We make precision gears for robot builders and sell spares through their service dealers. A builder of six-axis welding robots needs a closed hollow-shaft strain wave reducer for the forearm roll, where cable and gas lines run through the joint.

1. Volume is 5,000 a year. This is a premium product: accuracy and life come before price.
2. Ratio 30:1. Output torque is 54 Nm rated, 100 Nm peak and 200 Nm in an emergency stop. The input averages 3,500 rpm and reaches 4,800. The motor side gives at most 5 Nm at the input.
3. The unit alone carries forearm, wrist and 12 kg of payload: 300 N acting 500 mm in front of the output face, in any attitude.
4. Lost motion at the output is at most 1 arcminute.
5. Life is 8,000 hours at average speed and rated torque, without regreasing.
6. A 45 mm cable liner must pass from end to end, with no step or edge to chafe it.
7. Length is at most 75 mm overall, and mass at most 4 kg.
8. The arm has a 140 mm register, a flat shoulder with a 112 mm opening behind it, and 12 M5 threads on 122 mm. Fitters reach those bolts only from the forearm side. The customer also wants two 3 mm through holes, opposite each other on 135 mm.
9. The forearm has an 81 mm register and takes 8 M5 screws on 94 mm.
10. The driving gear has a 64 mm register, 4 mm deep, and 8 M3 screws on 57 mm.
11. Welding dust must stay out and grease must stay in.
12. We are a gear and bearing machining shop. Our grinders do round work only, and we can induction harden only one zone of a piece.

## Design

**What the joint has to carry**

At the teeth, about 84 mm across, 100 Nm is 2 × 100 / 0.084 = 2,380 N, and an emergency stop doubles it. The forearm's weight acts 530 mm from the middle of the main bearing, so it tilts that bearing with 300 × 0.53 = 159 Nm. In 8,000 hours the input makes 8,000 × 60 × 3,500 = 1.7 billion turns. Each turn bends the flexible gear twice, so fatigue governs it, not yield.

If efficiency is 75%, peak torque needs 100 / (30 × 0.75) = 4.4 Nm at the input. The motor's 5 Nm allows no less than 67%, so shaft and cam both run on balls.

**Room between the cable and the bolts**

I make the bore 50 mm, which leaves the liner 2.5 mm all round. One shaft runs through the whole unit, so the liner meets a single unbroken wall. Chamfers of 0.3 mm at its ends would leave edges to chafe the liner, so both ends are rounded to a 1 mm radius. That still leaves 1 mm of face beside the input's M3 threads. The M5 clearance holes on 122 mm set the outer limit, with their inner edges on 116.5 mm. Shaft, cam, flexible gear and main bearing share the ring between.

The flexible gear is a cup, open toward the motor. Its boss surrounds the shaft's nose and joins the output flange. The balls of the wave bearing stand 30 mm from the cup's floor, so a wave of 0.85 mm tilts the wall by 1.6 degrees. A 20 mm distance would shorten the unit by 10 mm but tilt the wall by 2.4 degrees. The brief gives me the length, so I keep the longer cup at 68 mm overall.

**Teeth that pass when round and mesh when oval**

Ratio 30 with a fixed ring gives 60 teeth on the cup and 62 on the circular spline. The cup's tips lie on 83.7 mm and the spline's on 83.8 mm. The spline therefore slides over the round cup with 0.05 mm to spare, and the cam then springs the teeth 0.8 mm into mesh at the balls.

The cup cones when it is sprung. Across the spline's 10 mm of teeth the wave falls from 0.99 to 0.71 mm, so the cup's flanks have 1 degree of relief along their length to bear on the full width. The flanks are preloaded by a few thousandths to remove backlash. This makes cam, cup and spline a matched set. Such short teeth may jump under overload, and that limit needs a test.

**A cup that bends three billion times**

The cup is 42CrMo4, tempered to at least 1,000 MPa as a forging. The wall is 0.4 mm, the diaphragm tapers from 0.5 to 0.3 mm, and the rim under the tooth roots is 0.51 mm. Bending stress grows with thickness, while torque asks for little: 200 Nm shears the diaphragm, where it thins to 0.3 mm on 67.5 mm, at 2 × 200,000 / (π × 67.5² × 0.3) = 93 MPa.

I estimate 290 MPa of reversed bending in the tooth roots, and about 345 at rated torque, against an endurance of about 375. That margin of 1.1 rests on estimates and is the design's weakest point. Peak torque gives 290 + 55 × 100 / 54 = 392 MPa, over the endurance, so the roots must be shot peened and the damage from peaks worked out before release.

**Getting 200 Nm out of a thin boss**

Screws are the usual way to fix the cup, but the boss collar offers only 2.5 mm of thread, and the gap behind it is 2 mm. A thicker collar would take length from the cup. Instead, the boss is pressed 7 mm into the flange, 0.08 mm tight. At about 17 MPa, a friction of 0.12 and 6.1 mm of contact this holds 17 × 0.12 × π × 60.5² / 2 × 6.1 = 72 Nm. That is enough for rated torque, but not for peak torque or for the 200 Nm of an emergency stop.

Four 3 mm dowels on a 67 mm circle carry that alone: 200 / 0.0335 / 4 = 1,490 N each, or 211 MPa of shear and 1,490 / (3 × 2.2) = 226 MPa on the collar, little for hardened pins and 1,000 MPa steel.

The dowels have 0.02 mm of play in the collar, so the boss is also bonded with retaining compound, to keep it from shifting before they bear. To hold 200 Nm by itself, the bond needs 200,000 / (π × 60.5² / 2 × 6.1) = 5.7 MPa of shear.

From the flange the torque goes straight into the forearm. The eight M5 screws to the bearing's inner ring hold the forearm's weight and tilt: 300 × 0.51 = 153 Nm puts 4 × 153 / (8 × 0.094) = 814 N on the worst screw, against some 8 kN of preload.

**One row of rollers for the forearm**

Two 90 × 115 × 13 ball bearings would also carry the tilt. Their 115 mm seat would leave 0.75 mm of wall to the mounting bolts. A single row of 54 crossed rollers, 6 mm in diameter on a 104 mm circle, leaves 1.8 mm behind its raceway.

Half the rollers face each way, so tilt loads the worst one with 4 × 159 / (0.104 × 27) = 226 N axially, or 320 N square to the raceway, and the 300 N across adds about 30 N. Over about 4.5 mm of contact that is some 1,000 MPa, which is light for hardened 100Cr6, good for 4,000 MPa static.

A split outer ring would admit the rollers easily, but adds a joint across the raceway. I keep the ring whole and feed the rollers through an 8.5 mm hole. A plug closes it, held by a cross pin and ground flush with the raceway.

**Holding the cam true**

A floating coupling would let the cam centre itself, but between the bore and the cam's low sides there is only 3.6 mm of wall. The cam is therefore part of the shaft, and two thin ball bearings flank it: 70 × 85 × 7 at the rear and 55 × 68 × 7 in a holder inside the cup. Ground pilots with 0.01 mm of play keep it central.

A wave washer preloads both bearings with 150 N, against an estimated 110 N of thrust from the wave generator at peak torque. An emergency stop doubles that, so the washer must be stiffer or the bearing get a stop behind it.

**Sealing at 17 m/s**

The rear lip runs on 68 mm at up to π × 0.068 × 80 = 17 m/s, and the front one at 14 m/s, so both are fluororubber. The main seal runs below 1 m/s, and nitrile does there. Four O-rings close the fixed joints and the loading plug, and a bead of sealant closes the boss.

Only one zone of the shaft can be hardened. I give that to the rear track, which is open to dust. The front track stays at 30 to 34 HRC behind nearly 16 mm of narrow gap, and its wear is a risk: at 14 m/s a lip needs about 55 HRC. A hardened sleeve or a hard coating must be added.

**Making 5,000 a year**

- The circular spline and rear plate are ductile iron sand castings. By estimate, the mass limit leaves room for iron, and the spline's teeth are open at both ends for a broach.
- The bearing rings, flange and cup start as forgings, which saves cutting out their middles.
- Shaft, holder and collar are turned from tube, and the plug from bar. Seats that must run true are ground.
- The oval cam can't be ground here, so it is finish milled and the round seats are ground true to it.
- The ball retainer is moulded in PA6-GF30.

Ball bearings, rollers, seals, O-rings, dowels, washer and screws are bought.

**Assembly and service**

1. Put the inner ring in the outer ring, then feed in the rollers, plug, pin and main seal.
2. Press the dowels into the flange. Brush retaining compound on the cup's boss and press it in, then press the holder with its seal into the boss. Once the compound has cured, lower this group into the inner ring and screw it down.
3. Grease the teeth, slide the spline over the round cup and fit four holding screws.
4. Build the wave generator on the shaft and push it in, turning slowly. The front bearing enters its holder 15 mm before home, and the wave bearing meets the cup at 12 mm, so the shaft is already guided. A fitting cone in the bore leads the front seal over the nose.
5. Fit the rear plate with its washer and O-ring, then the input seal.

Six screws free the rear plate and the wave generator. Replacing the front seal means pulling the wave generator. No cable or connector belongs to the unit.

**Check against the brief**

1. Cost: not costed.
2. Ratio: met, 30:1. Peak torque: open, for the cup's roots. Rated torque, input speed and the 5 Nm limit: to be tested. Emergency stop: the dowels carry it; the wave washer is too weak for it and must be changed or backed by a stop, and tooth jumping is to be tested.
3. Forearm load: met, with about 1,000 of 4,000 MPa in the main bearing and 814 N against 8 kN on the worst flange screw.
4. Lost motion: the teeth are designed for none, to be measured new and worn. Above about 72 Nm the press fit alone would let the boss shift by the dowels' 0.02 mm of play, which is 2 arcminutes and over the limit. The boss is therefore also bonded into the flange with retaining compound. The bond must hold the 200 Nm of an emergency stop in both directions without shifting, because a broken bond would bring the play back; to be tested. Cup and flange can only be replaced together, with the matched shaft and spline.
5. Life: not met by the wave bearing. Catalogues rate such wave bearings for 7,000 hours at rated torque and 2,000 rpm, which makes 7,000 × 2,000 / 3,500 = 4,000 hours here, so a longer-lived one must be found. At 75% efficiency 220 W of heat must leave the unit; its temperature and the grease's life are to be worked out. Then to be tested, above all in the cup's roots, the wave bearing and the front seal.
6. Bore: met, 50 mm, unbroken, and rounded to a 1 mm radius at both ends. The liner must still be held central, because the shaft spins round it.
7. Length: met, 68 mm. Mass: not shown, as 3.3 to 3.7 kg is an estimate; to be summed from the model with its grease, and weighed.
8. Arm: met. The rear is 110 mm across, and M5 heads clear the flange by 3.75 mm. The 3 mm holes leave only 0.5 mm of wall inside the rim.
9. Forearm: met, 81 mm pilot and 8 M5 threads on 94 mm.
10. Gear: met, 64 mm pilot 4 mm long, with 8 M3 threads on 57 mm.
11. Sealing: every path has a seal, sealant or a press fit; leakage is to be tested.
12. Shop limits: met, with the milled cam as the price; the soft front track stays open.

design.py (build123d, millimetres) builds the pieces and their assembly, and ends with product, the parts list, where each made piece names the folder of its shop programs. Its other words: bodies: what moves as one, the first standing still; joins: how the copies of a body hold; joints: a tree, each at 0 in the pose drawn; flexible: thin and springy; couples: gears, screws, belts and cables; order: each copy with the way it comes from, and how far; show: about six seconds of the product at work; stands: false if it is held, hung or bolted down; mounted: what a wall, door or bench holds; part_of: the larger machine; yearly: how many are made in a year; spec: the ratings, loads, sizes and flows of such a product.

FILE: design.py
"""Hollow-shaft strain wave reducer, size 32, 30 : 1, for the forearm roll of a hollow-wrist arm.

The oval cam of the input shaft springs the flexspline's 60 teeth into the circular spline's 62, in two opposite zones.
Each input turn walks the flexspline back by two teeth, and the output flange with it.
"""
import math

from build123d import *


# Edges
BREAK = 0.3  # chamfer of plain edges
LEAD_IN = 0.5  # chamfer of pilots and seats
ROOT = 0.5  # radius in turned corners
RELIEF_W, RELIEF_DEPTH = 1.1, 0.25  # groove beside a ground face
DRILL_POINT = 140

# Fits on the diameter: the hole has the round size
PILOT_PLAY = 0.01  # both faces ground, so that the cam runs true in the circular spline
BEARING_FIT = 0.01  # k5
BOSS_FIT, SPIGOT_FIT, COLLAR_FIT = 0.08, 0.04, 0.04  # both faces ground
CAM_FIT = 0.02  # the oval keys the race, and shoulder and collar shut it in
CUP_PLAY = 0.02  # in the bore, because the race is bought

# Threads: pitch and clearance hole
PITCH = {3: 0.5, 4: 0.7, 5: 0.8}
CLEARANCE = {4: 4.5, 5: 5.5}
SOCKET_HEAD = {4: (7, 3, 2.5), 5: (8.5, 4, 3)}  # ISO 4762: head diameter, key, socket depth

# Heights above the input shaft's rear end
LENGTH = 68
PLATE_Z = 5.5  # outer face of the rear plate
SPLINE_Z = 13.5  # rear plate against circular spline
MOUNT_Z = 19  # circular spline against the arm
CUP_Z = 19.8  # open end of the flexspline
WAVE_Z = 26  # middle of the wave bearing and of the circular spline's teeth
RING_Z = 31  # circular spline against outer ring
RIM_Z = 37
RING_TOP_Z = 48
FLANGE_Z = 58.5  # inner ring against output flange

# How the members are turned
HOUSING_ANGLE = 86.9
OUTPUT_ANGLE = 39.8

# Mounting face of the arm: 12 bolts M5, and the rim as pilot
RIM_D = 140
MOUNT_PCD, MOUNT_N, MOUNT_HOLE, MOUNT_START = 122, 12, CLEARANCE[5], 15
RIM_HOLE_PCD, RIM_HOLE_N, RIM_HOLE, RIM_HOLE_START, RIM_HOLE_BREAK = 135, 2, 3, -15, 0.25

# Ratings
RATED_TORQUE, PEAK_TORQUE = 54, 100  # N m at the output, and 200 in an emergency stop; the input runs to 4800 rpm
ARM_WEIGHT, ARM_LEVER = 300, 500  # N and mm: forearm, wrist and 12 kg of payload

# Gearing
RATIO = 30
CUP_TEETH = 2 * RATIO
SPLINE_TEETH = CUP_TEETH + 2
INPUT_ANGLE = (HOUSING_ANGLE * SPLINE_TEETH - OUTPUT_ANGLE * CUP_TEETH + 180) / 2 % 180  # the lobes lie where the cup's teeth face the spline's spaces
WAVE = 0.85  # the cam stands out so far at its lobes, and in so far between them
# A tooth space is (diameter, width) from tip to root, and its outline is a row of three-point arcs.
# The teeth are stubs: the round cup slides into the spline with 0.05 to spare all round, and the cam springs it 0.8 deep into mesh.
# The cup's flank is an arc of 13 with a rounded tip; the spline's is nearly straight, and falls away at its tip, so that the teeth enter freely.
# The cup cones: across the spline's teeth its wave falls from 0.99 to 0.71. Its teeth thin toward the mouth to suit, and so bear on their whole width.
# Beside the lobes the flanks are preloaded by a few thousandths, which leaves no backlash. Cam, cup and spline are matched as a set.
CUP_TIP_D, SPLINE_TIP_D = 83.7, 83.8
HOBBED_SPACE = [(83.8, 3.61), (82.8, 2.87), (81.7, 2.05), (81.06, 1.42), (80.8, 0.72), (80.8, 0)]
CUP_SPACE = [(83.72, 4.02), (83.65, 3.84), (83.54, 3.7), (83, 3.15), (82.4, 2.57), (81.45, 0)]  # the finished flanks, over the balls
FLANK_RELIEF = 1  # degrees along each flank
SPLINE_SPACE = [(SPLINE_TIP_D, 2.22), (84, 1.97), (84.2, 1.77), (84.9, 1.12), (85.6, 0.47), (85.9, 0)]
SPLINE_FACE, TOOTH_LEAD = 2 * (RING_Z - WAVE_Z), 0.5  # the ends of the teeth that meet first are chamfered

# Wave bearing, size 32, as sold round
WAVE_BORE, WAVE_OD, WAVE_INNER_W, WAVE_OUTER_W, RACE_WALL = 58.928, 79.756, 8.64, 11.81, 2
WAVE_INNER_EDGE, WAVE_OUTER_EDGE = 0.3, 0.6
WAVE_PCD = (WAVE_BORE + WAVE_OD) / 2
BALL_D, BALL_N, BALL_GROOVE = 7.5, 23, 0.505  # the groove's radius in ball diameters

# Ball retainer
RETAINER_ID, RETAINER_OD, RETAINER_H, RETAINER_BACK, RETAINER_DRAFT = 65.8, 73, 8, 2.2, 1
POCKET_W, POCKET_R, POCKET_PLAY = BALL_D + WAVE, 3.6, 0.15  # on the oval each ball runs half a wave ahead of its place, then as far behind
RETAINER_TOP_Z = WAVE_Z + BALL_D / 2 + POCKET_PLAY + RETAINER_BACK

# Crossed roller bearing
RING_D, RING_H = 131, RING_TOP_Z - RING_Z
ROLLER_D, ROLLER_L, ROLLER_N, ROLLER_PCD = 6, 5.8, 54, 104
RACE_UP = 6.5  # middle of the raceways above the outer ring's rear face
RACE_Z = RING_Z + RACE_UP
RACE_VEE = ROLLER_D * math.sqrt(2)  # from the rollers' circle to each vee's point, on the diameter
RING_BORE, INNER_D, INNER_BORE = 105, 103, 86
INNER_Z = RING_Z + 0.5
INNER_H = FLANGE_Z - INNER_Z
INNER_MOUTH_D, INNER_MOUTH_H = 90, 3.5  # room for the flexspline's teeth
PLUG_D, PLUG_L, PLUG_PLAY = 8.5, 12.3, 0.01  # the rollers go in through its hole
PLUG_R = RING_BORE / 2 + 0.2  # its inner end
PIN_D, PIN_L, PIN_R, PIN_IN, PIN_HOLE = 3, 16, 59.7, 13, 3.1  # ISO 8734; it seals its hole, and is shut in by the circular spline

# Output face for the forearm: pilot and 8 threads M5
FLANGE_D, FLANGE_H, FLANGE_PILOT_D, FLANGE_PILOT_H = 106, 8, 81, 1.5
FLANGE_PCD, FLANGE_N, FLANGE_M, FLANGE_CSK = 94, 8, 5, 6.2
FLANGE_CBORE, FLANGE_CBORE_DEPTH, FLANGE_SCREW_L = 9, 5.2, 8
FLANGE_THREAD_DEPTH = 6.5  # in the inner ring
SEALANT_D, SEALANT_DEPTH = 63, 0.4  # takes a bead of sealant round the flexspline's boss
FLANGE_SPIGOT_H, FLANGE_ROOM_D, FLANGE_ROOM_R = 5, 82.4, 3

# Flexspline, tempered to 1000 MPa or more, which endures 375 MPa of reversed bending.
# The long tube, thin neck and tapered diaphragm keep that to 260 MPa at the boss. The thin rim keeps it to 290 in the tooth roots, about 345 at rated torque.
BOSS_D, BOSS_BORE = 60.5, 56
BOSS_L, BOSS_COLLAR_D, BOSS_COLLAR_H, NECK_D, NECK_L, NECK_R = 7, 72, 2.5, 59, 2, 0.6
SPIGOT_D, SPIGOT_Z = 58, 63  # seat of the bearing holder in the boss, and its floor
DIAPHRAGM, DIAPHRAGM_ROOT, DIAPHRAGM_TAPER_D = 0.3, 0.5, 67.5
CUP_WALL, CUP_CORNER_R, BAND_W, BAND_TAPER, BAND_R = 0.4, 1.2, 11.5, 3.5, 2
MOUTH_LEAD, MOUTH_LEAD_H = 0.3, 1.2  # with the outer race's edge it is wider than the wave
CUP_BORE, CUP_H = WAVE_OD + CUP_PLAY, LENGTH - CUP_Z
CUP_FLOOR_Z = LENGTH - BOSS_L - BOSS_COLLAR_H - NECK_L - DIAPHRAGM_ROOT

# Dowels from the flange into the flexspline's collar, ISO 8734. They carry an emergency stop even without the boss's press fit
DOWEL_D, DOWEL_L, DOWEL_LEAD, DOWEL_N, DOWEL_PCD = 3, 8, 0.5, 4, 67
DOWEL_IN, DOWEL_HOLE_DEPTH, DOWEL_HOLE = 4, 5, 3.02  # pressed so deep into the flange; a close fit in the collar

# Support bearings: bore, outside, width, ball, balls
REAR_BEARING, REAR_BEARING_Z = (70, 85, 7, 4, 36), 11.8  # 6714
FRONT_BEARING, FRONT_BEARING_Z = (55, 68, 7, 3.5, 34), 40.5  # 6711
BEARING_EDGE = 0.3
# A wave washer behind the rear bearing takes up the stack and preloads both with 150 N; the wave generator's thrust is 110 N at peak torque
WASHER_OD, WASHER_ID, WASHER_T, WASHER_WAVES = 84.4, 79.4, 0.6, 6
WASHER_FREE, WASHER_FITTED, WASHER_PRESS = 2.9, 1.5, 0.2
WASHER_Z = REAR_BEARING_Z - WASHER_FITTED

# Bearing holder. Its long bore guides the front bearing before the wave bearing reaches the cup
HOLDER_D, HOLDER_BORE, HOLDER_Z, HOLDER_DISC, HOLDER_BEVEL = 74, 55.5, 32.5, 3, 3
HOLDER_WAIST, DIAPHRAGM_GAP = 3.8, 1  # the neck bends freely, and the diaphragm's rim swings 0.3 each way
HOLDER_H = SPIGOT_Z - HOLDER_Z
HOLDER_FLOOR_Z = CUP_FLOOR_Z - DIAPHRAGM_GAP - HOLDER_DISC

# Input shaft. It runs through the whole unit, so the bore is one wall, and its nose is the innermost ring of the output face.
# Its rear end stands out of the plate, and takes the motor's gear or pulley on a pilot and 8 threads M3.
BORE, SHAFT_H = 50, LENGTH - 0.3  # it ends just under the face, and so rubs on nothing that is bolted there
BORE_END_R = 1  # rounds both ends of the bore, so that no edge chafes the cable liner
NOSE_D, NOSE_LEAD_H = 54.9, 1.5  # the seal's 55 h11, which the front bearing passes freely; a cone leads the lip on
INPUT_PILOT_D, INPUT_PILOT_H = 64, 4
INPUT_PCD, INPUT_N, INPUT_M, INPUT_THREAD_DEPTH = 57, 8, 3, 6
TRACK_Z, REAR_SEAT_Z = 7.5, 11.3  # a cone leads the seal's lip from the pilot to its track, which is smaller than the bearing's seat
REAR_SHOULDER_D, REAR_SHOULDER_H, SHOULDER_D = 73, 1.2, 63
CAM_Z = WAVE_Z - WAVE_INNER_W / 2
CAM_LEAD_ANGLE = 20  # of the cone that springs the round wave bearing oval as it is pressed on

# Shaft collar; its skirt reaches over that cone
COLLAR_Z = WAVE_Z + WAVE_INNER_W / 2
COLLAR_D, COLLAR_BORE, COLLAR_H, SKIRT_BORE, SKIRT_H = 64, 57, 9.7, 61.2, 5.2

# Rear plate and the screws that keep the unit together
PLATE_D, PLATE_T, PLATE_H, HUB_D, PLATE_PILOT_D, PLATE_LIP_D = 110, 4, 13.5, 90, 90, 75
REAR_PCD, REAR_N, REAR_M, REAR_SCREW_L, REAR_THREAD_DEPTH = 102, 6, 4, 10, 7.5
HOLD_N, HOLD_START, HOLD_SCREW_L, HOLD_CBORE, HOLD_CBORE_DEPTH, HOLD_THREAD_DEPTH = 4, 30, 12, 8, 4.5, 6

# Seals: shaft, bore, width. All three are slim sizes that the seal maker moulds for such reducers.
MAIN_SEAL = (INNER_D, 113, 4)
SEAL_LEAD, SEAL_LEAD_H = 1.5, 3  # on the inner ring; it starts inside the free lip
INPUT_SEAL = (68, 78, 4)
FRONT_SEAL = (55, 63, 4)

# O-rings (bore, cord) and their grooves (width, depth)
RING_O_RING, RING_GROOVE = (108, 2), (2.5, 1.55)
PLATE_O_RING, PLATE_GROOVE = (PLATE_PILOT_D, 1.5), (2, 1.15)
FLANGE_O_RING, FLANGE_GROOVE = (84, 1), (1.3, 0.78)
PLUG_O_RING, PLUG_GROOVE, PLUG_GROOVE_X = (7, 1), (1.3, 0.75), 10.4  # outside the pin, so that it passes no cross hole


def eased(before, corner, after):
    """Where a corner's chamfer or radius begins and ends, as (r, z), and the radius: positive if the outline turns left."""
    p, a, b = (Vector(c[0] / 2, c[1]) for c in (corner, before, after))
    back, on = (a - p).normalized(), (b - p).normalized()
    radius = corner[3] if len(corner) == 4 else 0
    leg = radius / math.tan(math.acos(back.dot(on)) / 2) if radius else sum(corner[2:])
    return p + back * leg, p + on * leg, math.copysign(radius, on.cross(back).Z)


def half_section(*corners):
    """Half the section of a turned piece. A corner is (diameter, z), (diameter, z, chamfer) or (diameter, z, 0, radius)."""
    ends = [eased(corners[k - 1], corner, corners[(k + 1) % len(corners)]) for k, corner in enumerate(corners)]
    with BuildSketch(Plane.XZ) as section:
        with BuildLine():
            for k, (start, end, radius) in enumerate(ends):
                Line(ends[k - 1][1], start)
                if radius:
                    RadiusArc(start, end, -radius)
                elif start != end:
                    Line(start, end)
        make_face()
    return section.sketch


def drilled_depth(m, thread_depth):
    """How deep the core hole of a blind thread is drilled at full diameter."""
    return thread_depth + 2 * PITCH[m]


def blind_hole(d, depth, m=None):
    """A blind hole below z = 0 that ends in the drill's point; with m, a thread of that depth above its core hole."""
    full = drilled_depth(m, depth) if m else depth
    thread = [(m, 0), (m, -depth), (d, -depth)] if m else [(d, 0)]
    with BuildPart() as hole:
        revolve(half_section((0, 0), *thread, (d, -full), (0, -full - d / 2 / math.tan(math.radians(DRILL_POINT / 2)))), axis=Axis.Z)
    return hole.part


def tapped_hole(m, depth):
    return blind_hole(m - PITCH[m], depth, m)


def from_below(z=0):
    """A work plane for holes that are drilled upward."""
    return Plane((0, 0, z), x_dir=(1, 0, 0), z_dir=(0, 0, -1))


def vee(face_d, side, z):
    """Corners of a 90 degree raceway in the face of that diameter, rising in z; side is 1 in a bore and -1 on a shaft."""
    point = ROLLER_PCD + side * RACE_VEE
    half, neck, floor = abs(point - face_d) / 2, point - side * RELIEF_W, point + 2 * side * RELIEF_DEPTH
    return [(face_d, z - half), (neck, z - RELIEF_W / 2), (floor, z - RELIEF_W / 2), (floor, z + RELIEF_W / 2), (neck, z + RELIEF_W / 2), (face_d, z + half)]


def relief(d, side, start, shoulder):
    """Corners of the groove between a ground seat of that diameter and its shoulder, toward the shoulder; side is as for vee."""
    return [(d, start), (d + 2 * side * RELIEF_DEPTH, start), (d + 2 * side * RELIEF_DEPTH, shoulder)]


def polar(d, angle):
    return d / 2 * math.cos(angle), d / 2 * math.sin(angle)


def space_points(space, angle=0):
    """The outline of the tooth space at that angle, anticlockwise from one tip round the root to the other."""
    return [polar(d, angle - width / d) for d, width in space] + [polar(d, angle + width / d) for d, width in space[-2::-1]]


def cup_space(z):
    """The cup's finished tooth space at that height above its mouth."""
    wider = 2 * (WAVE_Z - CUP_Z - z) * math.tan(math.radians(FLANK_RELIEF))
    return [(d, width + wider) for d, width in CUP_SPACE[:-1]] + CUP_SPACE[-1:]


def tooth_space(space, air_d, z=0):
    """The tooth space on +x at that height, open toward the diameter air_d."""
    points = space_points(space)
    with BuildSketch(Plane.XY.offset(z)) as outline:
        with BuildLine():
            for k in range(0, len(points) - 1, 2):
                ThreePointArc(*points[k:k + 3])
            Polyline(points[-1], (air_d / 2, points[-1][1]), (air_d / 2, points[0][1]), points[0])
        make_face()
    return outline.sketch


def oval(d):
    """Half axes of the ellipse that the cam makes of a circle."""
    return d / 2 + WAVE, d / 2 - WAVE


def on_cam_lead(d):
    """The corner at that diameter on the cone which runs out at the cam's lobes."""
    return d, COLLAR_Z + (oval(WAVE_BORE + CAM_FIT)[0] - d / 2) / math.tan(math.radians(CAM_LEAD_ANGLE))


def ball_place(k):
    a, b = oval(WAVE_PCD)
    angle = 2 * math.pi * k / BALL_N
    return polar(2 * a * b / math.hypot(b * math.cos(angle), a * math.sin(angle)), angle)


# ---------------------------------------------------------------- fixed side

def make_circular_spline():
    mount, seat, top = (z - SPLINE_Z for z in (MOUNT_Z, RING_Z, RIM_Z))
    gland_d, gland_h, teeth = PLATE_PILOT_D + 2 * PLATE_GROOVE[0], PLATE_GROOVE[1], seat - SPLINE_FACE
    with BuildPart() as spline:
        revolve(half_section(
            (gland_d, 0), (PLATE_D, 0, LEAD_IN), (PLATE_D, mount, 0, ROOT), (RIM_D, mount, LEAD_IN), (RIM_D, top, BREAK), (RING_D, top, BREAK),
            (RING_D, seat, 0, ROOT), (SPLINE_TIP_D, seat, TOOTH_LEAD), (SPLINE_TIP_D, teeth), (PLATE_PILOT_D, teeth, 0, ROOT),
            (PLATE_PILOT_D, gland_h, BREAK), (gland_d, gland_h, 0, ROOT)), axis=Axis.Z)
        gap = extrude(tooth_space(SPLINE_SPACE, WAVE_OD), amount=seat, dir=(0, 0, 1), mode=Mode.PRIVATE)
        with PolarLocations(0, SPLINE_TEETH):
            add(gap, mode=Mode.SUBTRACT)
        with BuildSketch(Plane.XY.offset(seat)) as groove:  # for the O-ring under the outer ring
            Circle((sum(RING_O_RING) + RING_GROOVE[0]) / 2)
            Circle((sum(RING_O_RING) - RING_GROOVE[0]) / 2, mode=Mode.SUBTRACT)
        extrude(groove.sketch, amount=-RING_GROOVE[1], mode=Mode.SUBTRACT)
        with Locations(from_below(mount)):
            with PolarLocations(MOUNT_PCD / 2, MOUNT_N, MOUNT_START):
                CounterSinkHole(MOUNT_HOLE / 2, MOUNT_HOLE / 2 + BREAK, top, 90)
            with PolarLocations(MOUNT_PCD / 2, HOLD_N, -HOLD_START):
                Hole(CLEARANCE[REAR_M] / 2, top)
                CounterSinkHole(HOLD_CBORE / 2, HOLD_CBORE / 2 + BREAK, HOLD_CBORE_DEPTH, 90)
        with PolarLocations(RIM_HOLE_PCD / 2, RIM_HOLE_N, RIM_HOLE_START), Locations(Pos(0, 0, top), from_below(mount).location):
            CounterSinkHole(RIM_HOLE / 2, RIM_HOLE / 2 + RIM_HOLE_BREAK, top, 90)
        with Locations(from_below()), PolarLocations(REAR_PCD / 2, REAR_N):
            add(tapped_hole(REAR_M, REAR_THREAD_DEPTH), mode=Mode.SUBTRACT)
        with Locations((PIN_R, 0, seat)):  # the plug's pin clocks the outer ring
            add(blind_hole(PIN_HOLE, PIN_L - PIN_IN + 1), mode=Mode.SUBTRACT)
    return spline.part


def make_outer_ring():
    d, seal_d, seal_z = RING_D - PILOT_PLAY, MAIN_SEAL[1], RING_H - MAIN_SEAL[2]
    with BuildPart() as ring:
        revolve(half_section(
            (RING_BORE, 0, BREAK), (d, 0, LEAD_IN), (d, RING_H, BREAK), (seal_d, RING_H, LEAD_IN), (seal_d, seal_z, 0, ROOT),
            (RING_BORE, seal_z, BREAK), *reversed(vee(RING_BORE, 1, RACE_UP))), axis=Axis.Z)
        with Locations(Pos(0, 0, RING_H), from_below().location), PolarLocations(MOUNT_PCD / 2, MOUNT_N, MOUNT_START):
            CounterSinkHole(MOUNT_HOLE / 2, MOUNT_HOLE / 2 + BREAK, RING_H, 90)
        with Locations(from_below()):
            with PolarLocations(MOUNT_PCD / 2, HOLD_N, -HOLD_START):
                add(tapped_hole(REAR_M, HOLD_THREAD_DEPTH), mode=Mode.SUBTRACT)
            with Locations((PIN_R, 0)):
                add(blind_hole(PIN_D, PIN_IN + 1), mode=Mode.SUBTRACT)
        with Locations(Plane.YZ.offset(d / 2)), Locations((0, RACE_UP)):  # for the loading plug
            CounterSinkHole(PLUG_D / 2, PLUG_D / 2 + LEAD_IN, d / 2, 90)
    return ring.part


def make_loading_plug():  # its inner end completes the outer raceway, and is ground flush with it
    with BuildPart() as plug:
        with BuildSketch(Plane.YZ):
            Circle((PLUG_D - PLUG_PLAY) / 2)
        extrude(amount=PLUG_L)
        chamfer(plug.edges().group_by(Axis.X)[-1], BREAK)
        with BuildSketch(Plane.YZ.offset(PLUG_GROOVE_X)) as groove:
            Circle(PLUG_D)
            Circle(PLUG_D / 2 - PLUG_GROOVE[1], mode=Mode.SUBTRACT)
        extrude(groove.sketch, amount=PLUG_GROOVE[0] / 2, both=True, mode=Mode.SUBTRACT)
        raceway = revolve(half_section((ROLLER_PCD, -PLUG_D), (RING_BORE, -PLUG_D), *vee(RING_BORE, 1, 0), (RING_BORE, PLUG_D), (ROLLER_PCD, PLUG_D)),
                          axis=Axis.Z, mode=Mode.PRIVATE)
        with Locations((-PLUG_R, 0)):
            add(raceway, mode=Mode.SUBTRACT)
        with Locations((PIN_R - PLUG_R, 0)):
            Cylinder(PIN_D / 2, 2 * PLUG_D, mode=Mode.SUBTRACT)
    return plug.part


def make_rear_plate():  # the input seal goes in from outside, against a lip
    face, floor = SPLINE_Z - PLATE_Z, WASHER_Z - PLATE_Z
    pilot_d, back = PLATE_PILOT_D - PILOT_PLAY, face - PLATE_T
    seat_d, (_, seal_d, seal_w) = REAR_BEARING[1], INPUT_SEAL
    with BuildPart() as plate:
        revolve(half_section(
            (seal_d, 0, LEAD_IN), (HUB_D, 0, LEAD_IN), (HUB_D, back, 0, ROOT), (PLATE_D, back, LEAD_IN), (PLATE_D, face, BREAK),
            (pilot_d, face, 0, ROOT), (pilot_d, PLATE_H, LEAD_IN), (seat_d, PLATE_H, LEAD_IN), *relief(seat_d, 1, floor + RELIEF_W, floor),
            (PLATE_LIP_D, floor), (PLATE_LIP_D, seal_w), (seal_d, seal_w, 0, ROOT)), axis=Axis.Z)
        with Locations((0, 0, face)), PolarLocations(REAR_PCD / 2, REAR_N):
            Hole(CLEARANCE[REAR_M] / 2, PLATE_T)
    return plate.part


# ---------------------------------------------------------------- output side

def make_inner_ring():
    with BuildPart() as ring:
        revolve(half_section(
            (INNER_MOUTH_D, 0), (INNER_D, 0, BREAK), *vee(INNER_D, -1, RACE_Z - INNER_Z), (INNER_D, INNER_H - SEAL_LEAD_H),
            (INNER_D - 2 * SEAL_LEAD, INNER_H), (INNER_BORE, INNER_H, LEAD_IN), (INNER_BORE, INNER_MOUTH_H)), axis=Axis.Z)
        with Locations((0, 0, INNER_H)), PolarLocations(FLANGE_PCD / 2, FLANGE_N):
            add(tapped_hole(FLANGE_M, FLANGE_THREAD_DEPTH), mode=Mode.SUBTRACT)
    return ring.part


def make_output_flange():
    top, spigot_d = LENGTH - FLANGE_Z, INNER_BORE - PILOT_PLAY
    groove_d, groove_z, half = INNER_BORE - 2 * FLANGE_GROOVE[1], -FLANGE_SPIGOT_H / 2, FLANGE_GROOVE[0] / 2
    with BuildPart() as flange:
        revolve(half_section(
            (FLANGE_ROOM_D, -FLANGE_SPIGOT_H), (spigot_d, -FLANGE_SPIGOT_H, LEAD_IN),
            (spigot_d, groove_z - half), (groove_d, groove_z - half), (groove_d, groove_z + half), (spigot_d, groove_z + half),
            (spigot_d, 0, 0, ROOT), (FLANGE_D, 0, BREAK), (FLANGE_D, FLANGE_H, LEAD_IN), (FLANGE_PILOT_D, FLANGE_H, 0, ROOT),
            (FLANGE_PILOT_D, top, LEAD_IN), (SEALANT_D, top), (SEALANT_D - 2 * SEALANT_DEPTH, top - SEALANT_DEPTH), (BOSS_D, top - SEALANT_DEPTH),
            (BOSS_D, top - BOSS_L, LEAD_IN), (FLANGE_ROOM_D, top - BOSS_L, 0, FLANGE_ROOM_R)), axis=Axis.Z)
        with Locations((0, 0, FLANGE_H)):
            with PolarLocations(FLANGE_PCD / 2, FLANGE_N):
                Hole(CLEARANCE[FLANGE_M] / 2, FLANGE_H)
                CounterSinkHole(FLANGE_CBORE / 2, FLANGE_CBORE / 2 + BREAK, FLANGE_CBORE_DEPTH, 90)
            with PolarLocations(FLANGE_PCD / 2, FLANGE_N, 180 / FLANGE_N):
                CounterSinkHole(FLANGE_M / 2, FLANGE_CSK / 2, FLANGE_H, 90)
        with Locations(from_below(top - BOSS_L)), PolarLocations(DOWEL_PCD / 2, DOWEL_N):
            add(blind_hole(DOWEL_D, DOWEL_HOLE_DEPTH), mode=Mode.SUBTRACT)
    return flange.part


def make_flexspline():  # in the unit the wave bearing springs its toothed end oval; drawn free and round, as it is made
    floor, tube_d, boss_d = CUP_FLOOR_Z - CUP_Z, CUP_BORE + 2 * CUP_WALL, BOSS_D + BOSS_FIT
    back, shoulder, neck_top = floor + DIAPHRAGM, CUP_H - BOSS_L, CUP_H - BOSS_L - BOSS_COLLAR_H
    seat, run_out = SPIGOT_Z - CUP_Z, BAND_W + BAND_TAPER
    with BuildPart() as cup:
        revolve(half_section(
            (CUP_BORE + 2 * MOUTH_LEAD, 0), (CUP_TIP_D, 0, TOOTH_LEAD), (CUP_TIP_D, BAND_W), (tube_d, run_out, 0, BAND_R),
            (tube_d, back, 0, CUP_CORNER_R + CUP_WALL), (DIAPHRAGM_TAPER_D, back), (NECK_D, floor + DIAPHRAGM_ROOT, 0, NECK_R), (NECK_D, neck_top, 0, NECK_R),
            (BOSS_COLLAR_D, neck_top), (BOSS_COLLAR_D, shoulder), (boss_d, shoulder, 0, ROOT), (boss_d, CUP_H, BREAK), (BOSS_BORE, CUP_H, BREAK),
            (BOSS_BORE, seat), (SPIGOT_D, seat, 0, ROOT), (SPIGOT_D, floor, BREAK), (CUP_BORE, floor, 0, CUP_CORNER_R), (CUP_BORE, MOUTH_LEAD_H)), axis=Axis.Z)
        with BuildPart(mode=Mode.PRIVATE) as gap:
            extrude(tooth_space(HOBBED_SPACE, PLATE_PILOT_D), amount=run_out, dir=(0, 0, 1))
            loft([tooth_space(cup_space(z), PLATE_PILOT_D, z) for z in (0, run_out)], ruled=True)
        with PolarLocations(0, CUP_TEETH):
            add(gap.part, mode=Mode.SUBTRACT)
        with Locations((0, 0, shoulder)), PolarLocations(DOWEL_PCD / 2, DOWEL_N):
            CounterSinkHole(DOWEL_HOLE / 2, DOWEL_HOLE / 2 + BREAK, BOSS_COLLAR_H, 90)
    return cup.part


def make_bearing_holder():  # takes the front seal and the front bearing, and its open end keeps the ball retainer in
    floor, stop = (z - HOLDER_Z for z in (HOLDER_FLOOR_Z, FRONT_BEARING_Z + FRONT_BEARING[2]))
    seat_d, seal_d, spigot_d, back = FRONT_BEARING[1], FRONT_SEAL[1], SPIGOT_D + SPIGOT_FIT, floor + HOLDER_DISC
    with BuildPart() as holder:
        revolve(half_section(
            (seat_d, 0, LEAD_IN), (HOLDER_D, 0, BREAK), (HOLDER_D, back, HOLDER_BEVEL), *reversed(relief(spigot_d, -1, back + HOLDER_WAIST, back)),
            (spigot_d, HOLDER_H, LEAD_IN), (HOLDER_BORE, HOLDER_H), (HOLDER_BORE, floor, LEAD_IN), (seal_d, floor, 0, ROOT), (seal_d, stop, LEAD_IN),
            *reversed(relief(seat_d, 1, stop - RELIEF_W, stop))), axis=Axis.Z)
    return holder.part


# ---------------------------------------------------------------- input side

def make_input_shaft():
    rear_d, front_d, collar_d = REAR_BEARING[0] + BEARING_FIT, FRONT_BEARING[0] + BEARING_FIT, COLLAR_BORE + COLLAR_FIT
    pilot_d, track_d, shoulder = INPUT_PILOT_D - PILOT_PLAY, INPUT_SEAL[0], REAR_BEARING_Z + REAR_BEARING[2]
    nose = FRONT_BEARING_Z + FRONT_BEARING[2]
    with BuildPart() as shaft:
        revolve(half_section(
            (BORE, 0, 0, BORE_END_R), (pilot_d, 0, LEAD_IN), (pilot_d, INPUT_PILOT_H), (track_d, TRACK_Z), (track_d, WASHER_Z), (rear_d, REAR_SEAT_Z),
            *relief(rear_d, -1, shoulder - RELIEF_W, shoulder), (REAR_SHOULDER_D, shoulder), (REAR_SHOULDER_D, shoulder + REAR_SHOULDER_H, BREAK),
            (SHOULDER_D, shoulder + REAR_SHOULDER_H, 0, ROOT), on_cam_lead(SHOULDER_D), on_cam_lead(collar_d), (collar_d, FRONT_BEARING_Z),
            *reversed(relief(front_d, -1, FRONT_BEARING_Z + RELIEF_W, FRONT_BEARING_Z)), (front_d, nose), (NOSE_D, nose),
            (NOSE_D, SHAFT_H - NOSE_LEAD_H), (NOSE_D - 2 * LEAD_IN, SHAFT_H), (BORE, SHAFT_H, 0, BORE_END_R)), axis=Axis.Z)
        with BuildSketch(Plane.XY.offset(CAM_Z)) as waste:
            Circle(REAR_SHOULDER_D / 2)
            Ellipse(*oval(WAVE_BORE + CAM_FIT), mode=Mode.SUBTRACT)
        extrude(waste.sketch, amount=FRONT_BEARING_Z - CAM_Z, mode=Mode.SUBTRACT)
        with Locations(from_below()), PolarLocations(INPUT_PCD / 2, INPUT_N):
            add(tapped_hole(INPUT_M, INPUT_THREAD_DEPTH), mode=Mode.SUBTRACT)
    return shaft.part


def make_shaft_collar():  # holds the wave bearing on the cam
    with BuildPart() as collar:
        revolve(half_section(
            (SKIRT_BORE, 0), (COLLAR_D, 0, BREAK), (COLLAR_D, COLLAR_H, BREAK), (COLLAR_BORE, COLLAR_H, BREAK), (COLLAR_BORE, SKIRT_H, LEAD_IN),
            (SKIRT_BORE, SKIRT_H, 0, ROOT)), axis=Axis.Z)
    return collar.part


def ball_pocket(d):
    """Section of a retainer's pocket at that diameter. Its walls are radial, so that the fingers are evenly thick."""
    width = POCKET_W * d / WAVE_PCD - 2 * POCKET_R * math.tan(math.radians(RETAINER_DRAFT))
    with BuildSketch(Plane.YZ.offset(d / 2)) as pocket:
        with Locations((0, -RETAINER_BACK)):
            Trapezoid(width + 2 * RETAINER_H * math.tan(math.radians(RETAINER_DRAFT)), RETAINER_H, 90 - RETAINER_DRAFT, align=(Align.CENTER, Align.MAX))
        fillet(pocket.vertices().group_by(Axis.Y)[-1], POCKET_R * d / WAVE_PCD)
    return pocket.sketch


def make_ball_retainer():  # a crown whose fingers hang between the balls
    draft = RETAINER_H * math.tan(math.radians(RETAINER_DRAFT))
    with BuildPart() as retainer:
        revolve(half_section((RETAINER_ID, 0), (RETAINER_ID + 2 * draft, -RETAINER_H), (RETAINER_OD - 2 * draft, -RETAINER_H), (RETAINER_OD, 0)), axis=Axis.Z)
        slot = loft([ball_pocket(d) for d in (WAVE_BORE, WAVE_OD)], mode=Mode.PRIVATE)
        with PolarLocations(0, BALL_N):
            add(slot, mode=Mode.SUBTRACT)
    return retainer.part


# ---------------------------------------------------------------- bought parts

def make_wave_race(bore, width, edge):  # sold round, and drawn as it sits on the cam
    with BuildPart() as race:
        with BuildSketch():
            Ellipse(*oval(bore + 2 * RACE_WALL))
            Ellipse(*oval(bore), mode=Mode.SUBTRACT)
        extrude(amount=width / 2, both=True)
        chamfer(race.edges().group_by(Axis.Z)[0] + race.edges().group_by(Axis.Z)[-1], edge)
        with BuildLine() as track:
            EllipticalCenterArc((0, 0), *oval(WAVE_PCD), arc_size=360)
        with BuildSketch(Plane.XZ):
            with Locations((oval(WAVE_PCD)[0], 0)):
                Circle(BALL_D * BALL_GROOVE)
        sweep(path=track.line, is_frenet=True, mode=Mode.SUBTRACT)
    return race.part


def make_wave_inner_race():
    return make_wave_race(WAVE_BORE, WAVE_INNER_W, WAVE_INNER_EDGE)


def make_wave_outer_race():
    return make_wave_race(WAVE_OD - 2 * RACE_WALL, WAVE_OUTER_W, WAVE_OUTER_EDGE)


def make_wave_ball():
    with BuildPart() as ball:
        Sphere(BALL_D / 2)
    return ball.part


def make_roller():
    with BuildPart() as roller:
        Cylinder(ROLLER_D / 2, ROLLER_L)
        chamfer(roller.edges().filter_by(GeomType.CIRCLE), BREAK)
    return roller.part


def make_bearing_ring(bearing, outer):
    bore, od, width, ball, _ = bearing
    pcd = (bore + od) / 2
    d0, d1 = (pcd + 0.6 * ball, od) if outer else (bore, pcd - 0.6 * ball)
    with BuildPart() as ring:
        revolve(half_section((d0, 0, BEARING_EDGE), (d1, 0, BEARING_EDGE), (d1, width, BEARING_EDGE), (d0, width, BEARING_EDGE)), axis=Axis.Z)
        with Locations((0, 0, width / 2)):
            Torus(pcd / 2, ball * BALL_GROOVE, mode=Mode.SUBTRACT)
    return ring.part


def make_bearing_balls(bearing):  # in their cage
    bore, od, width, ball, count = bearing
    pcd = (bore + od) / 2
    with BuildPart() as balls:
        with BuildSketch(Plane.XZ):
            with Locations((pcd / 2, width / 2 + 0.2 * ball)):
                Rectangle(0.35 * ball, 0.8 * ball)
        revolve(axis=Axis.Z)
        with Locations((0, 0, width / 2)), PolarLocations(pcd / 2, count):
            Sphere(ball / 2)
    return balls.part


def make_lip_seal(seal):  # air side on z = 0; the sprung lip is drawn as it sits on the shaft
    d, od, w = seal
    case = [(0.93, 0), (1, 0.1), (1, 0.88), (0.9, 1), (0.76, 1), (0.72, 0.95), (0.72, 0.28)]
    lip = [(0.3, 0.28), (0.25, 0.42), (0.3, 0.56), (0.3, 0.76), (0.36, 0.8), (0.36, 0.88), (0.3, 0.95), (0.23, 0.95), (0, 0.72), (0.205, 0.28), (0.22, 0)]
    with BuildPart() as part:
        with BuildSketch(Plane.XZ):
            Polygon(*[(d / 2 + a * (od - d) / 2, b * w) for a, b in case], *[(d / 2 + a * w, b * w) for a, b in lip], align=None)
            with Locations((d / 2 + 0.34 * w, 0.66 * w)):
                Circle(0.07 * w)
        revolve(axis=Axis.Z)
    return part.part


def make_wave_washer():  # drawn a little into the bearing that it presses on
    rise = (WASHER_FITTED + WASHER_PRESS - WASHER_T) / 2
    angles = [2 * math.pi * k / (8 * WASHER_WAVES) for k in range(8 * WASHER_WAVES)]
    with BuildPart() as washer:
        with BuildLine(mode=Mode.PRIVATE):
            rims = [Spline(*[(*polar(d, a), rise * (1 + math.cos(WASHER_WAVES * a))) for a in angles], periodic=True) for d in (WASHER_ID, WASHER_OD)]
        extrude(Face.make_surface_from_curves(*(rim.edge() for rim in rims)), amount=WASHER_T, dir=(0, 0, 1))
    return washer.part


def make_o_ring(o_ring):
    with BuildPart() as ring:
        Torus(sum(o_ring) / 2, o_ring[1] / 2)
    return ring.part


def make_screw(m, length):
    head_d, key, socket = SOCKET_HEAD[m]
    with BuildPart() as screw:
        revolve(half_section((0, -length), (m, -length, 0.12 * m), (m, 0), (head_d, 0), (head_d, m, 0.1 * m), (0, m)), axis=Axis.Z)
        with BuildSketch(Plane.XY.offset(m)):
            RegularPolygon(key / 2, 6, major_radius=False)
        extrude(amount=-socket, mode=Mode.SUBTRACT)
        with Locations((0, 0, m)):  # the socket's chamfer, and the point of the hole under it
            add(blind_hole(0.9 * key, socket), mode=Mode.SUBTRACT)
            CounterSinkHole(0.45 * key, 0.6 * key, socket, 120)
    return screw.part


def make_dowel(d, length):
    with BuildPart() as pin:
        with Locations((0, 0, DOWEL_LEAD)):
            Cylinder(d / 2, length - DOWEL_LEAD, align=(Align.CENTER, Align.CENTER, Align.MIN))
        fillet(pin.edges().sort_by(Axis.Z)[-1], 0.08 * d)  # the end that is struck
        Cone(d / 2 - DOWEL_LEAD * math.tan(math.radians(15)), d / 2, DOWEL_LEAD, align=(Align.CENTER, Align.CENTER, Align.MIN))  # the lead
    return pin.part


def at(z, angle=0):
    return Location((0, 0, z), (0, 0, angle))

FLIP = Location((0, 0, 0), (180, 0, 0))

if __name__ == "__main__":
    roller, ball, dowel = make_roller(), make_wave_ball(), make_dowel(DOWEL_D, DOWEL_L)
    flange_screw, rear_screw, holding_screw = make_screw(FLANGE_M, FLANGE_SCREW_L), make_screw(REAR_M, REAR_SCREW_L), make_screw(REAR_M, HOLD_SCREW_L)
    assembly = Compound(children=[
        at(SPLINE_Z, HOUSING_ANGLE) * make_circular_spline(),  # Circular spline-1
        at(RING_Z, HOUSING_ANGLE) * make_outer_ring(),  # Outer ring-1
        at(RACE_Z, HOUSING_ANGLE) * Pos(PLUG_R, 0) * make_loading_plug(),  # Loading plug-1
        at(RACE_Z, HOUSING_ANGLE) * Pos(PLUG_R + PLUG_GROOVE_X, 0) * Rot(0, 90, 0) * make_o_ring(PLUG_O_RING),  # Plug O-ring-1
        at(RING_Z + PIN_IN, HOUSING_ANGLE) * Pos(PIN_R, 0) * FLIP * make_dowel(PIN_D, PIN_L),  # Plug pin-1
        *[at(RACE_Z, HOUSING_ANGLE) * place * Rot(0, 45 * (-1) ** k, 0) * roller for k, place in enumerate(PolarLocations(ROLLER_PCD / 2, ROLLER_N))],  # Roller
        at(RING_TOP_Z) * FLIP * make_lip_seal(MAIN_SEAL),  # Main seal-1
        at(RING_Z - RING_GROOVE[1] / 2) * make_o_ring(RING_O_RING),  # Ring O-ring-1
        *[at(MOUNT_Z + HOLD_CBORE_DEPTH, HOUSING_ANGLE) * place * FLIP * holding_screw for place in PolarLocations(MOUNT_PCD / 2, HOLD_N, HOLD_START)],  # Holding screw
        at(PLATE_Z, HOUSING_ANGLE) * make_rear_plate(),  # Rear plate-1
        at(WASHER_Z) * make_wave_washer(),  # Wave washer-1
        at(SPLINE_Z + PLATE_GROOVE[1] / 2) * make_o_ring(PLATE_O_RING),  # Plate O-ring-1
        at(PLATE_Z) * make_lip_seal(INPUT_SEAL),  # Input seal-1
        *[at(SPLINE_Z - PLATE_T, HOUSING_ANGLE) * place * FLIP * rear_screw for place in PolarLocations(REAR_PCD / 2, REAR_N)],  # Rear screw
        at(INNER_Z, OUTPUT_ANGLE) * make_inner_ring(),  # Inner ring-1
        at(FLANGE_Z, OUTPUT_ANGLE) * make_output_flange(),  # Output flange-1
        at(FLANGE_Z - FLANGE_SPIGOT_H / 2) * make_o_ring(FLANGE_O_RING),  # Flange O-ring-1
        *[at(FLANGE_Z + FLANGE_H - FLANGE_CBORE_DEPTH, OUTPUT_ANGLE) * place * flange_screw for place in PolarLocations(FLANGE_PCD / 2, FLANGE_N)],  # Flange screw
        *[at(LENGTH - BOSS_L + DOWEL_IN, OUTPUT_ANGLE) * place * FLIP * dowel for place in PolarLocations(DOWEL_PCD / 2, DOWEL_N)],  # Dowel
        at(CUP_Z, OUTPUT_ANGLE) * make_flexspline(),  # Flexspline-1
        at(HOLDER_Z) * make_bearing_holder(),  # Bearing holder-1
        at(0, INPUT_ANGLE) * make_input_shaft(),  # Input shaft-1
        at(WAVE_Z, INPUT_ANGLE) * make_wave_inner_race(),  # Wave inner race-1
        *[at(WAVE_Z, INPUT_ANGLE) * Pos(*ball_place(k)) * ball for k in range(BALL_N)],  # Wave ball
        at(WAVE_Z, INPUT_ANGLE) * make_wave_outer_race(),  # Wave outer race-1
        at(RETAINER_TOP_Z, INPUT_ANGLE) * make_ball_retainer(),  # Ball retainer-1
        at(COLLAR_Z) * make_shaft_collar(),  # Shaft collar-1
        at(HOLDER_FLOOR_Z) * FLIP * make_lip_seal((NOSE_D, *FRONT_SEAL[1:])),  # Front seal-1
        at(FRONT_BEARING_Z) * make_bearing_ring(FRONT_BEARING, False),  # Front bearing inner ring-1
        at(FRONT_BEARING_Z) * make_bearing_balls(FRONT_BEARING),  # Front bearing balls-1
        at(FRONT_BEARING_Z) * make_bearing_ring(FRONT_BEARING, True),  # Front bearing outer ring-1
        at(REAR_BEARING_Z) * make_bearing_ring(REAR_BEARING, False),  # Rear bearing inner ring-1
        at(REAR_BEARING_Z) * make_bearing_balls(REAR_BEARING),  # Rear bearing balls-1
        at(REAR_BEARING_Z) * make_bearing_ring(REAR_BEARING, True),  # Rear bearing outer ring-1
    ])


def copies(name, count):
    return [f"{name}-{k + 1}" for k in range(count)]


def bearing_parts(name):
    return [f"{name} bearing {part}-1" for part in ("inner ring", "balls", "outer ring")]


def bearing_pieces(name, bought):
    return {f"{name} bearing {part}": {"bought": bought, "material": "bearing steel", "finish": "ground steel"} for part in ("inner ring", "balls", "outer ring")}


def screw_piece(m, length):
    return {"bought": f"ISO4762 M{m}x{length}", "finish": "blackened steel"}


def dowel_piece(d, length):
    return {"bought": f"hardened dowel pin {d} m6 x {length}, steel, ISO 8734", "material": "hardened steel, 60 HRC", "finish": "ground steel"}


def o_ring_piece(o_ring):
    return {"bought": f"ORING {o_ring[0]}x{o_ring[1]}", "material": "rubber NBR", "finish": "black rubber"}


UP, DOWN = [0, 0, 1], [0, 0, -1]
PLUG_WAY = [*polar(2, math.radians(HOUSING_ANGLE)), 0]
WAVE_BEARING = {"bought": f"flexible ball bearing {WAVE_BORE} x {WAVE_OD} x {WAVE_OUTER_W}", "material": "bearing steel", "finish": "ground steel"}
WAVE_PARTS = ["Wave inner race-1", *copies("Wave ball", BALL_N), "Wave outer race-1"]
# Each roller goes in through the plug's hole and is rolled round to its place, the farthest first.
ROLLER_STEPS = [{"put": [f"Roller-{k % ROLLER_N + 1}"], "turn": {"at": [0, 0, RACE_Z], "axis": UP, "angle": -360 * k / ROLLER_N}, "from": PLUG_WAY, "travel": 25}
                for k in sorted(range(1 - ROLLER_N // 2, 1 + ROLLER_N // 2), key=abs, reverse=True)]

product = {
    "name": "Hollow-shaft strain wave reducer, size 32, 30 : 1",
    "yearly": 5000,
    "part_of": "forearm roll axis of a six-axis robot arm",
    "stands": False,
    "mounted": ["Circular spline-1"],  # its shoulder lies on the arm, whose 12 bolts clamp the outer ring too
    # The grease that fills the sealed room is left out
    "pieces": {
        "Circular spline": {"folder": "circular_spline", "material": "ductile iron", "finish": "cast iron"},
        "Outer ring": {"folder": "outer_ring", "material": "bearing steel 100Cr6", "finish": "blackened steel"},
        "Loading plug": {"folder": "loading_plug", "material": "bearing steel 100Cr6", "finish": "blackened steel"},
        "Rear plate": {"folder": "rear_plate", "material": "ductile iron", "finish": "cast iron"},
        "Inner ring": {"folder": "inner_ring", "material": "bearing steel 100Cr6", "finish": "blackened steel"},
        "Output flange": {"folder": "output_flange", "material": "steel C45", "finish": "steel"},
        "Flexspline": {"folder": "flexspline", "material": "alloy steel 42CrMo4", "finish": "steel"},
        "Bearing holder": {"folder": "bearing_holder", "material": "steel C45", "finish": "steel"},
        "Input shaft": {"folder": "input_shaft", "material": "alloy steel 42CrMo4", "finish": "ground steel"},
        "Shaft collar": {"folder": "shaft_collar", "material": "steel C45", "finish": "steel"},
        "Ball retainer": {"folder": "ball_retainer", "material": "PA6-GF30", "finish": "#8a5a2b plastic"},
        "Wave inner race": WAVE_BEARING,
        "Wave ball": WAVE_BEARING,
        "Wave outer race": WAVE_BEARING,
        **bearing_pieces("Front", "thin section ball bearing 6711, 55 x 68 x 7"),
        **bearing_pieces("Rear", "thin section ball bearing 6714, 70 x 85 x 7"),
        "Wave washer": {"bought": f"wave spring washer for bearing 6714, {WASHER_OD} x {WASHER_ID} x {WASHER_T}, free height {WASHER_FREE}, 150 N at {WASHER_FITTED}",
                        "material": "spring steel", "finish": "oiled spring steel", "flexible": True},
        # The rollers are graded by diameter, which sets the main bearing's preload.
        "Roller": {"bought": f"cylindrical bearing roller {ROLLER_D} x {ROLLER_L}, 100Cr6, 62 HRC", "material": "bearing steel", "finish": "ground steel"},
        "Plug pin": dowel_piece(PIN_D, PIN_L),
        "Dowel": dowel_piece(DOWEL_D, DOWEL_L),
        "Main seal": {"bought": "rotary shaft seal {} x {} x {}, type A, nbr".format(*MAIN_SEAL), "material": "rubber NBR", "finish": "black rubber"},
        "Input seal": {"bought": "rotary shaft seal {} x {} x {}, type A, fkm".format(*INPUT_SEAL), "material": "rubber FKM", "finish": "brown rubber"},
        "Front seal": {"bought": "rotary shaft seal {} x {} x {}, type A, fkm".format(*FRONT_SEAL), "material": "rubber FKM", "finish": "brown rubber"},
        "Ring O-ring": o_ring_piece(RING_O_RING),
        "Plate O-ring": o_ring_piece(PLATE_O_RING),
        "Flange O-ring": o_ring_piece(FLANGE_O_RING),
        "Plug O-ring": o_ring_piece(PLUG_O_RING),
        "Flange screw": screw_piece(FLANGE_M, FLANGE_SCREW_L),
        "Rear screw": screw_piece(REAR_M, REAR_SCREW_L),
        "Holding screw": screw_piece(REAR_M, HOLD_SCREW_L),
    },
    # Rollers, balls and cages orbit at about half their rings' speed; each is listed with one of its rings
    "bodies": {
        "housing": ["Circular spline-1"],
        "output": ["Inner ring-1", "Output flange-1", "Flange O-ring-1", *copies("Flange screw", FLANGE_N), *copies("Dowel", DOWEL_N), "Flexspline-1",
                   "Bearing holder-1", "Front seal-1", "Front bearing outer ring-1", "Front bearing balls-1"],
        # The wave bearing's outer race turns with the cup and only its oval travels with the cam; it is listed with the input
        "input": ["Input shaft-1", *WAVE_PARTS, "Ball retainer-1", "Shaft collar-1", "Front bearing inner ring-1", "Rear bearing inner ring-1"],
    },
    "joins": [
        ["Flexspline-1", "Output flange-1", "press"],  # and bonded with retaining compound
        *[[name, "Output flange-1", "press"] for name in copies("Dowel", DOWEL_N)],
        ["Bearing holder-1", "Flexspline-1", "press"],
        ["Wave inner race-1", "Input shaft-1", "press"],
        ["Shaft collar-1", "Input shaft-1", "press"],
        ["Front bearing inner ring-1", "Input shaft-1", "press"],
        ["Rear bearing inner ring-1", "Input shaft-1", "press"],
        ["Front seal-1", "Bearing holder-1", "press"],
        ["Main seal-1", "Outer ring-1", "press"],
        ["Input seal-1", "Rear plate-1", "press"],
        ["Plug pin-1", "Outer ring-1", "press"],
        ["Plug pin-1", "Loading plug-1", "press"],
    ],
    "joints": [
        {"name": "input", "type": "hinge", "on": "housing", "moves": "input", "at": [0, 0, WAVE_Z], "axis": UP},
        {"name": "output", "type": "hinge", "on": "housing", "moves": "output", "at": [0, 0, RACE_Z], "axis": UP},
    ],
    # The wave bearing bends the flexspline, whose teeth push off the fixed circular spline's; listed as one pair
    "couples": [{"follows": "output", "drive": "input", "ratio": -1 / RATIO, "between": ["Flexspline-1", "Wave outer race-1"]}],
    "order": [
        {"put": ["Outer ring-1"]},
        {"put": ["Inner ring-1"], "from": UP, "travel": 30},
        *ROLLER_STEPS,
        {"group": "plug", "steps": [
            {"put": ["Loading plug-1"]},
            {"put": ["Plug O-ring-1"], "from": PLUG_WAY, "travel": 10}]},
        {"put": ["@plug"], "from": PLUG_WAY, "travel": 25},
        {"put": ["Plug pin-1"], "from": DOWN, "travel": 25},
        {"put": ["Main seal-1"], "from": UP, "travel": 15},
        {"group": "holder", "steps": [
            {"put": ["Bearing holder-1"]},
            {"put": ["Front seal-1"], "from": DOWN, "travel": 25}]},
        {"group": "output", "steps": [
            {"put": ["Output flange-1"]},
            {"put": copies("Dowel", DOWEL_N), "from": DOWN, "travel": 20},
            {"put": ["Flexspline-1"], "from": DOWN, "travel": 25},
            {"put": ["@holder"], "from": DOWN, "travel": 55},
            {"put": ["Flange O-ring-1"], "from": DOWN, "travel": 45}]},
        {"put": ["@output"], "from": UP, "travel": 45},
        {"put": copies("Flange screw", FLANGE_N), "from": UP, "travel": 20},
        # The cup is still round, so the circular spline slides over its teeth at any angle.
        {"group": "spline", "steps": [
            {"put": ["Circular spline-1"]},
            {"put": ["Ring O-ring-1"], "from": UP, "travel": 15}]},
        {"put": ["@spline"], "from": DOWN, "travel": 30},
        {"put": copies("Holding screw", HOLD_N), "from": DOWN, "travel": 35},
        {"group": "wave generator", "steps": [
            {"put": ["Input shaft-1"]},
            {"put": WAVE_PARTS, "from": UP, "travel": 55},
            {"put": ["Ball retainer-1"], "from": UP, "travel": 50},
            {"put": ["Shaft collar-1"], "from": UP, "travel": 45},
            {"put": bearing_parts("Front"), "from": UP, "travel": 35},
            {"put": bearing_parts("Rear"), "from": DOWN, "travel": 25}]},
        # Turned slowly as it goes in, it springs the cup into mesh. The rear bearing comes last, and stops behind the spline's teeth.
        {"put": ["@wave generator"], "from": DOWN, "travel": 60},
        {"group": "rear", "steps": [
            {"put": ["Rear plate-1"]},
            {"put": ["Wave washer-1"], "from": UP, "travel": 15},
            {"put": ["Plate O-ring-1"], "from": UP, "travel": 10}]},
        {"put": ["@rear"], "from": DOWN, "travel": 25},
        {"put": copies("Rear screw", REAR_N), "from": DOWN, "travel": 25},
        {"put": ["Input seal-1"], "from": DOWN, "travel": 15},
    ],
    "show": [{"move": {"input": 360}, "seconds": 1.5, "steady": True}, {"move": {"input": 200 * RATIO}, "seconds": 2.5}, {"move": {"input": 0}, "seconds": 2.5}],
    "spec": {
        "size": [RIM_D, RIM_D, LENGTH],
        "grams": 3300,  # an estimate for a steel and iron body of this size
        "mates": [["Outer ring-1", f"PCD {MOUNT_PCD}"], ["Output flange-1", f"PCD {FLANGE_PCD}"], ["Input shaft-1", f"PCD {INPUT_PCD}"]],
        "loads": [{"joint": "output", "newton_metres": PEAK_TORQUE},
                  {"on": "Output flange-1", "newtons": ARM_WEIGHT, "way": [0, -1, 0], "at": [0, 0, LENGTH + ARM_LEVER]}],
        "work": [{"drive": "input", "by": "motor", "out": "output", "travel": 360 / RATIO, "newtons": 1000 * RATED_TORQUE}],
    },
}
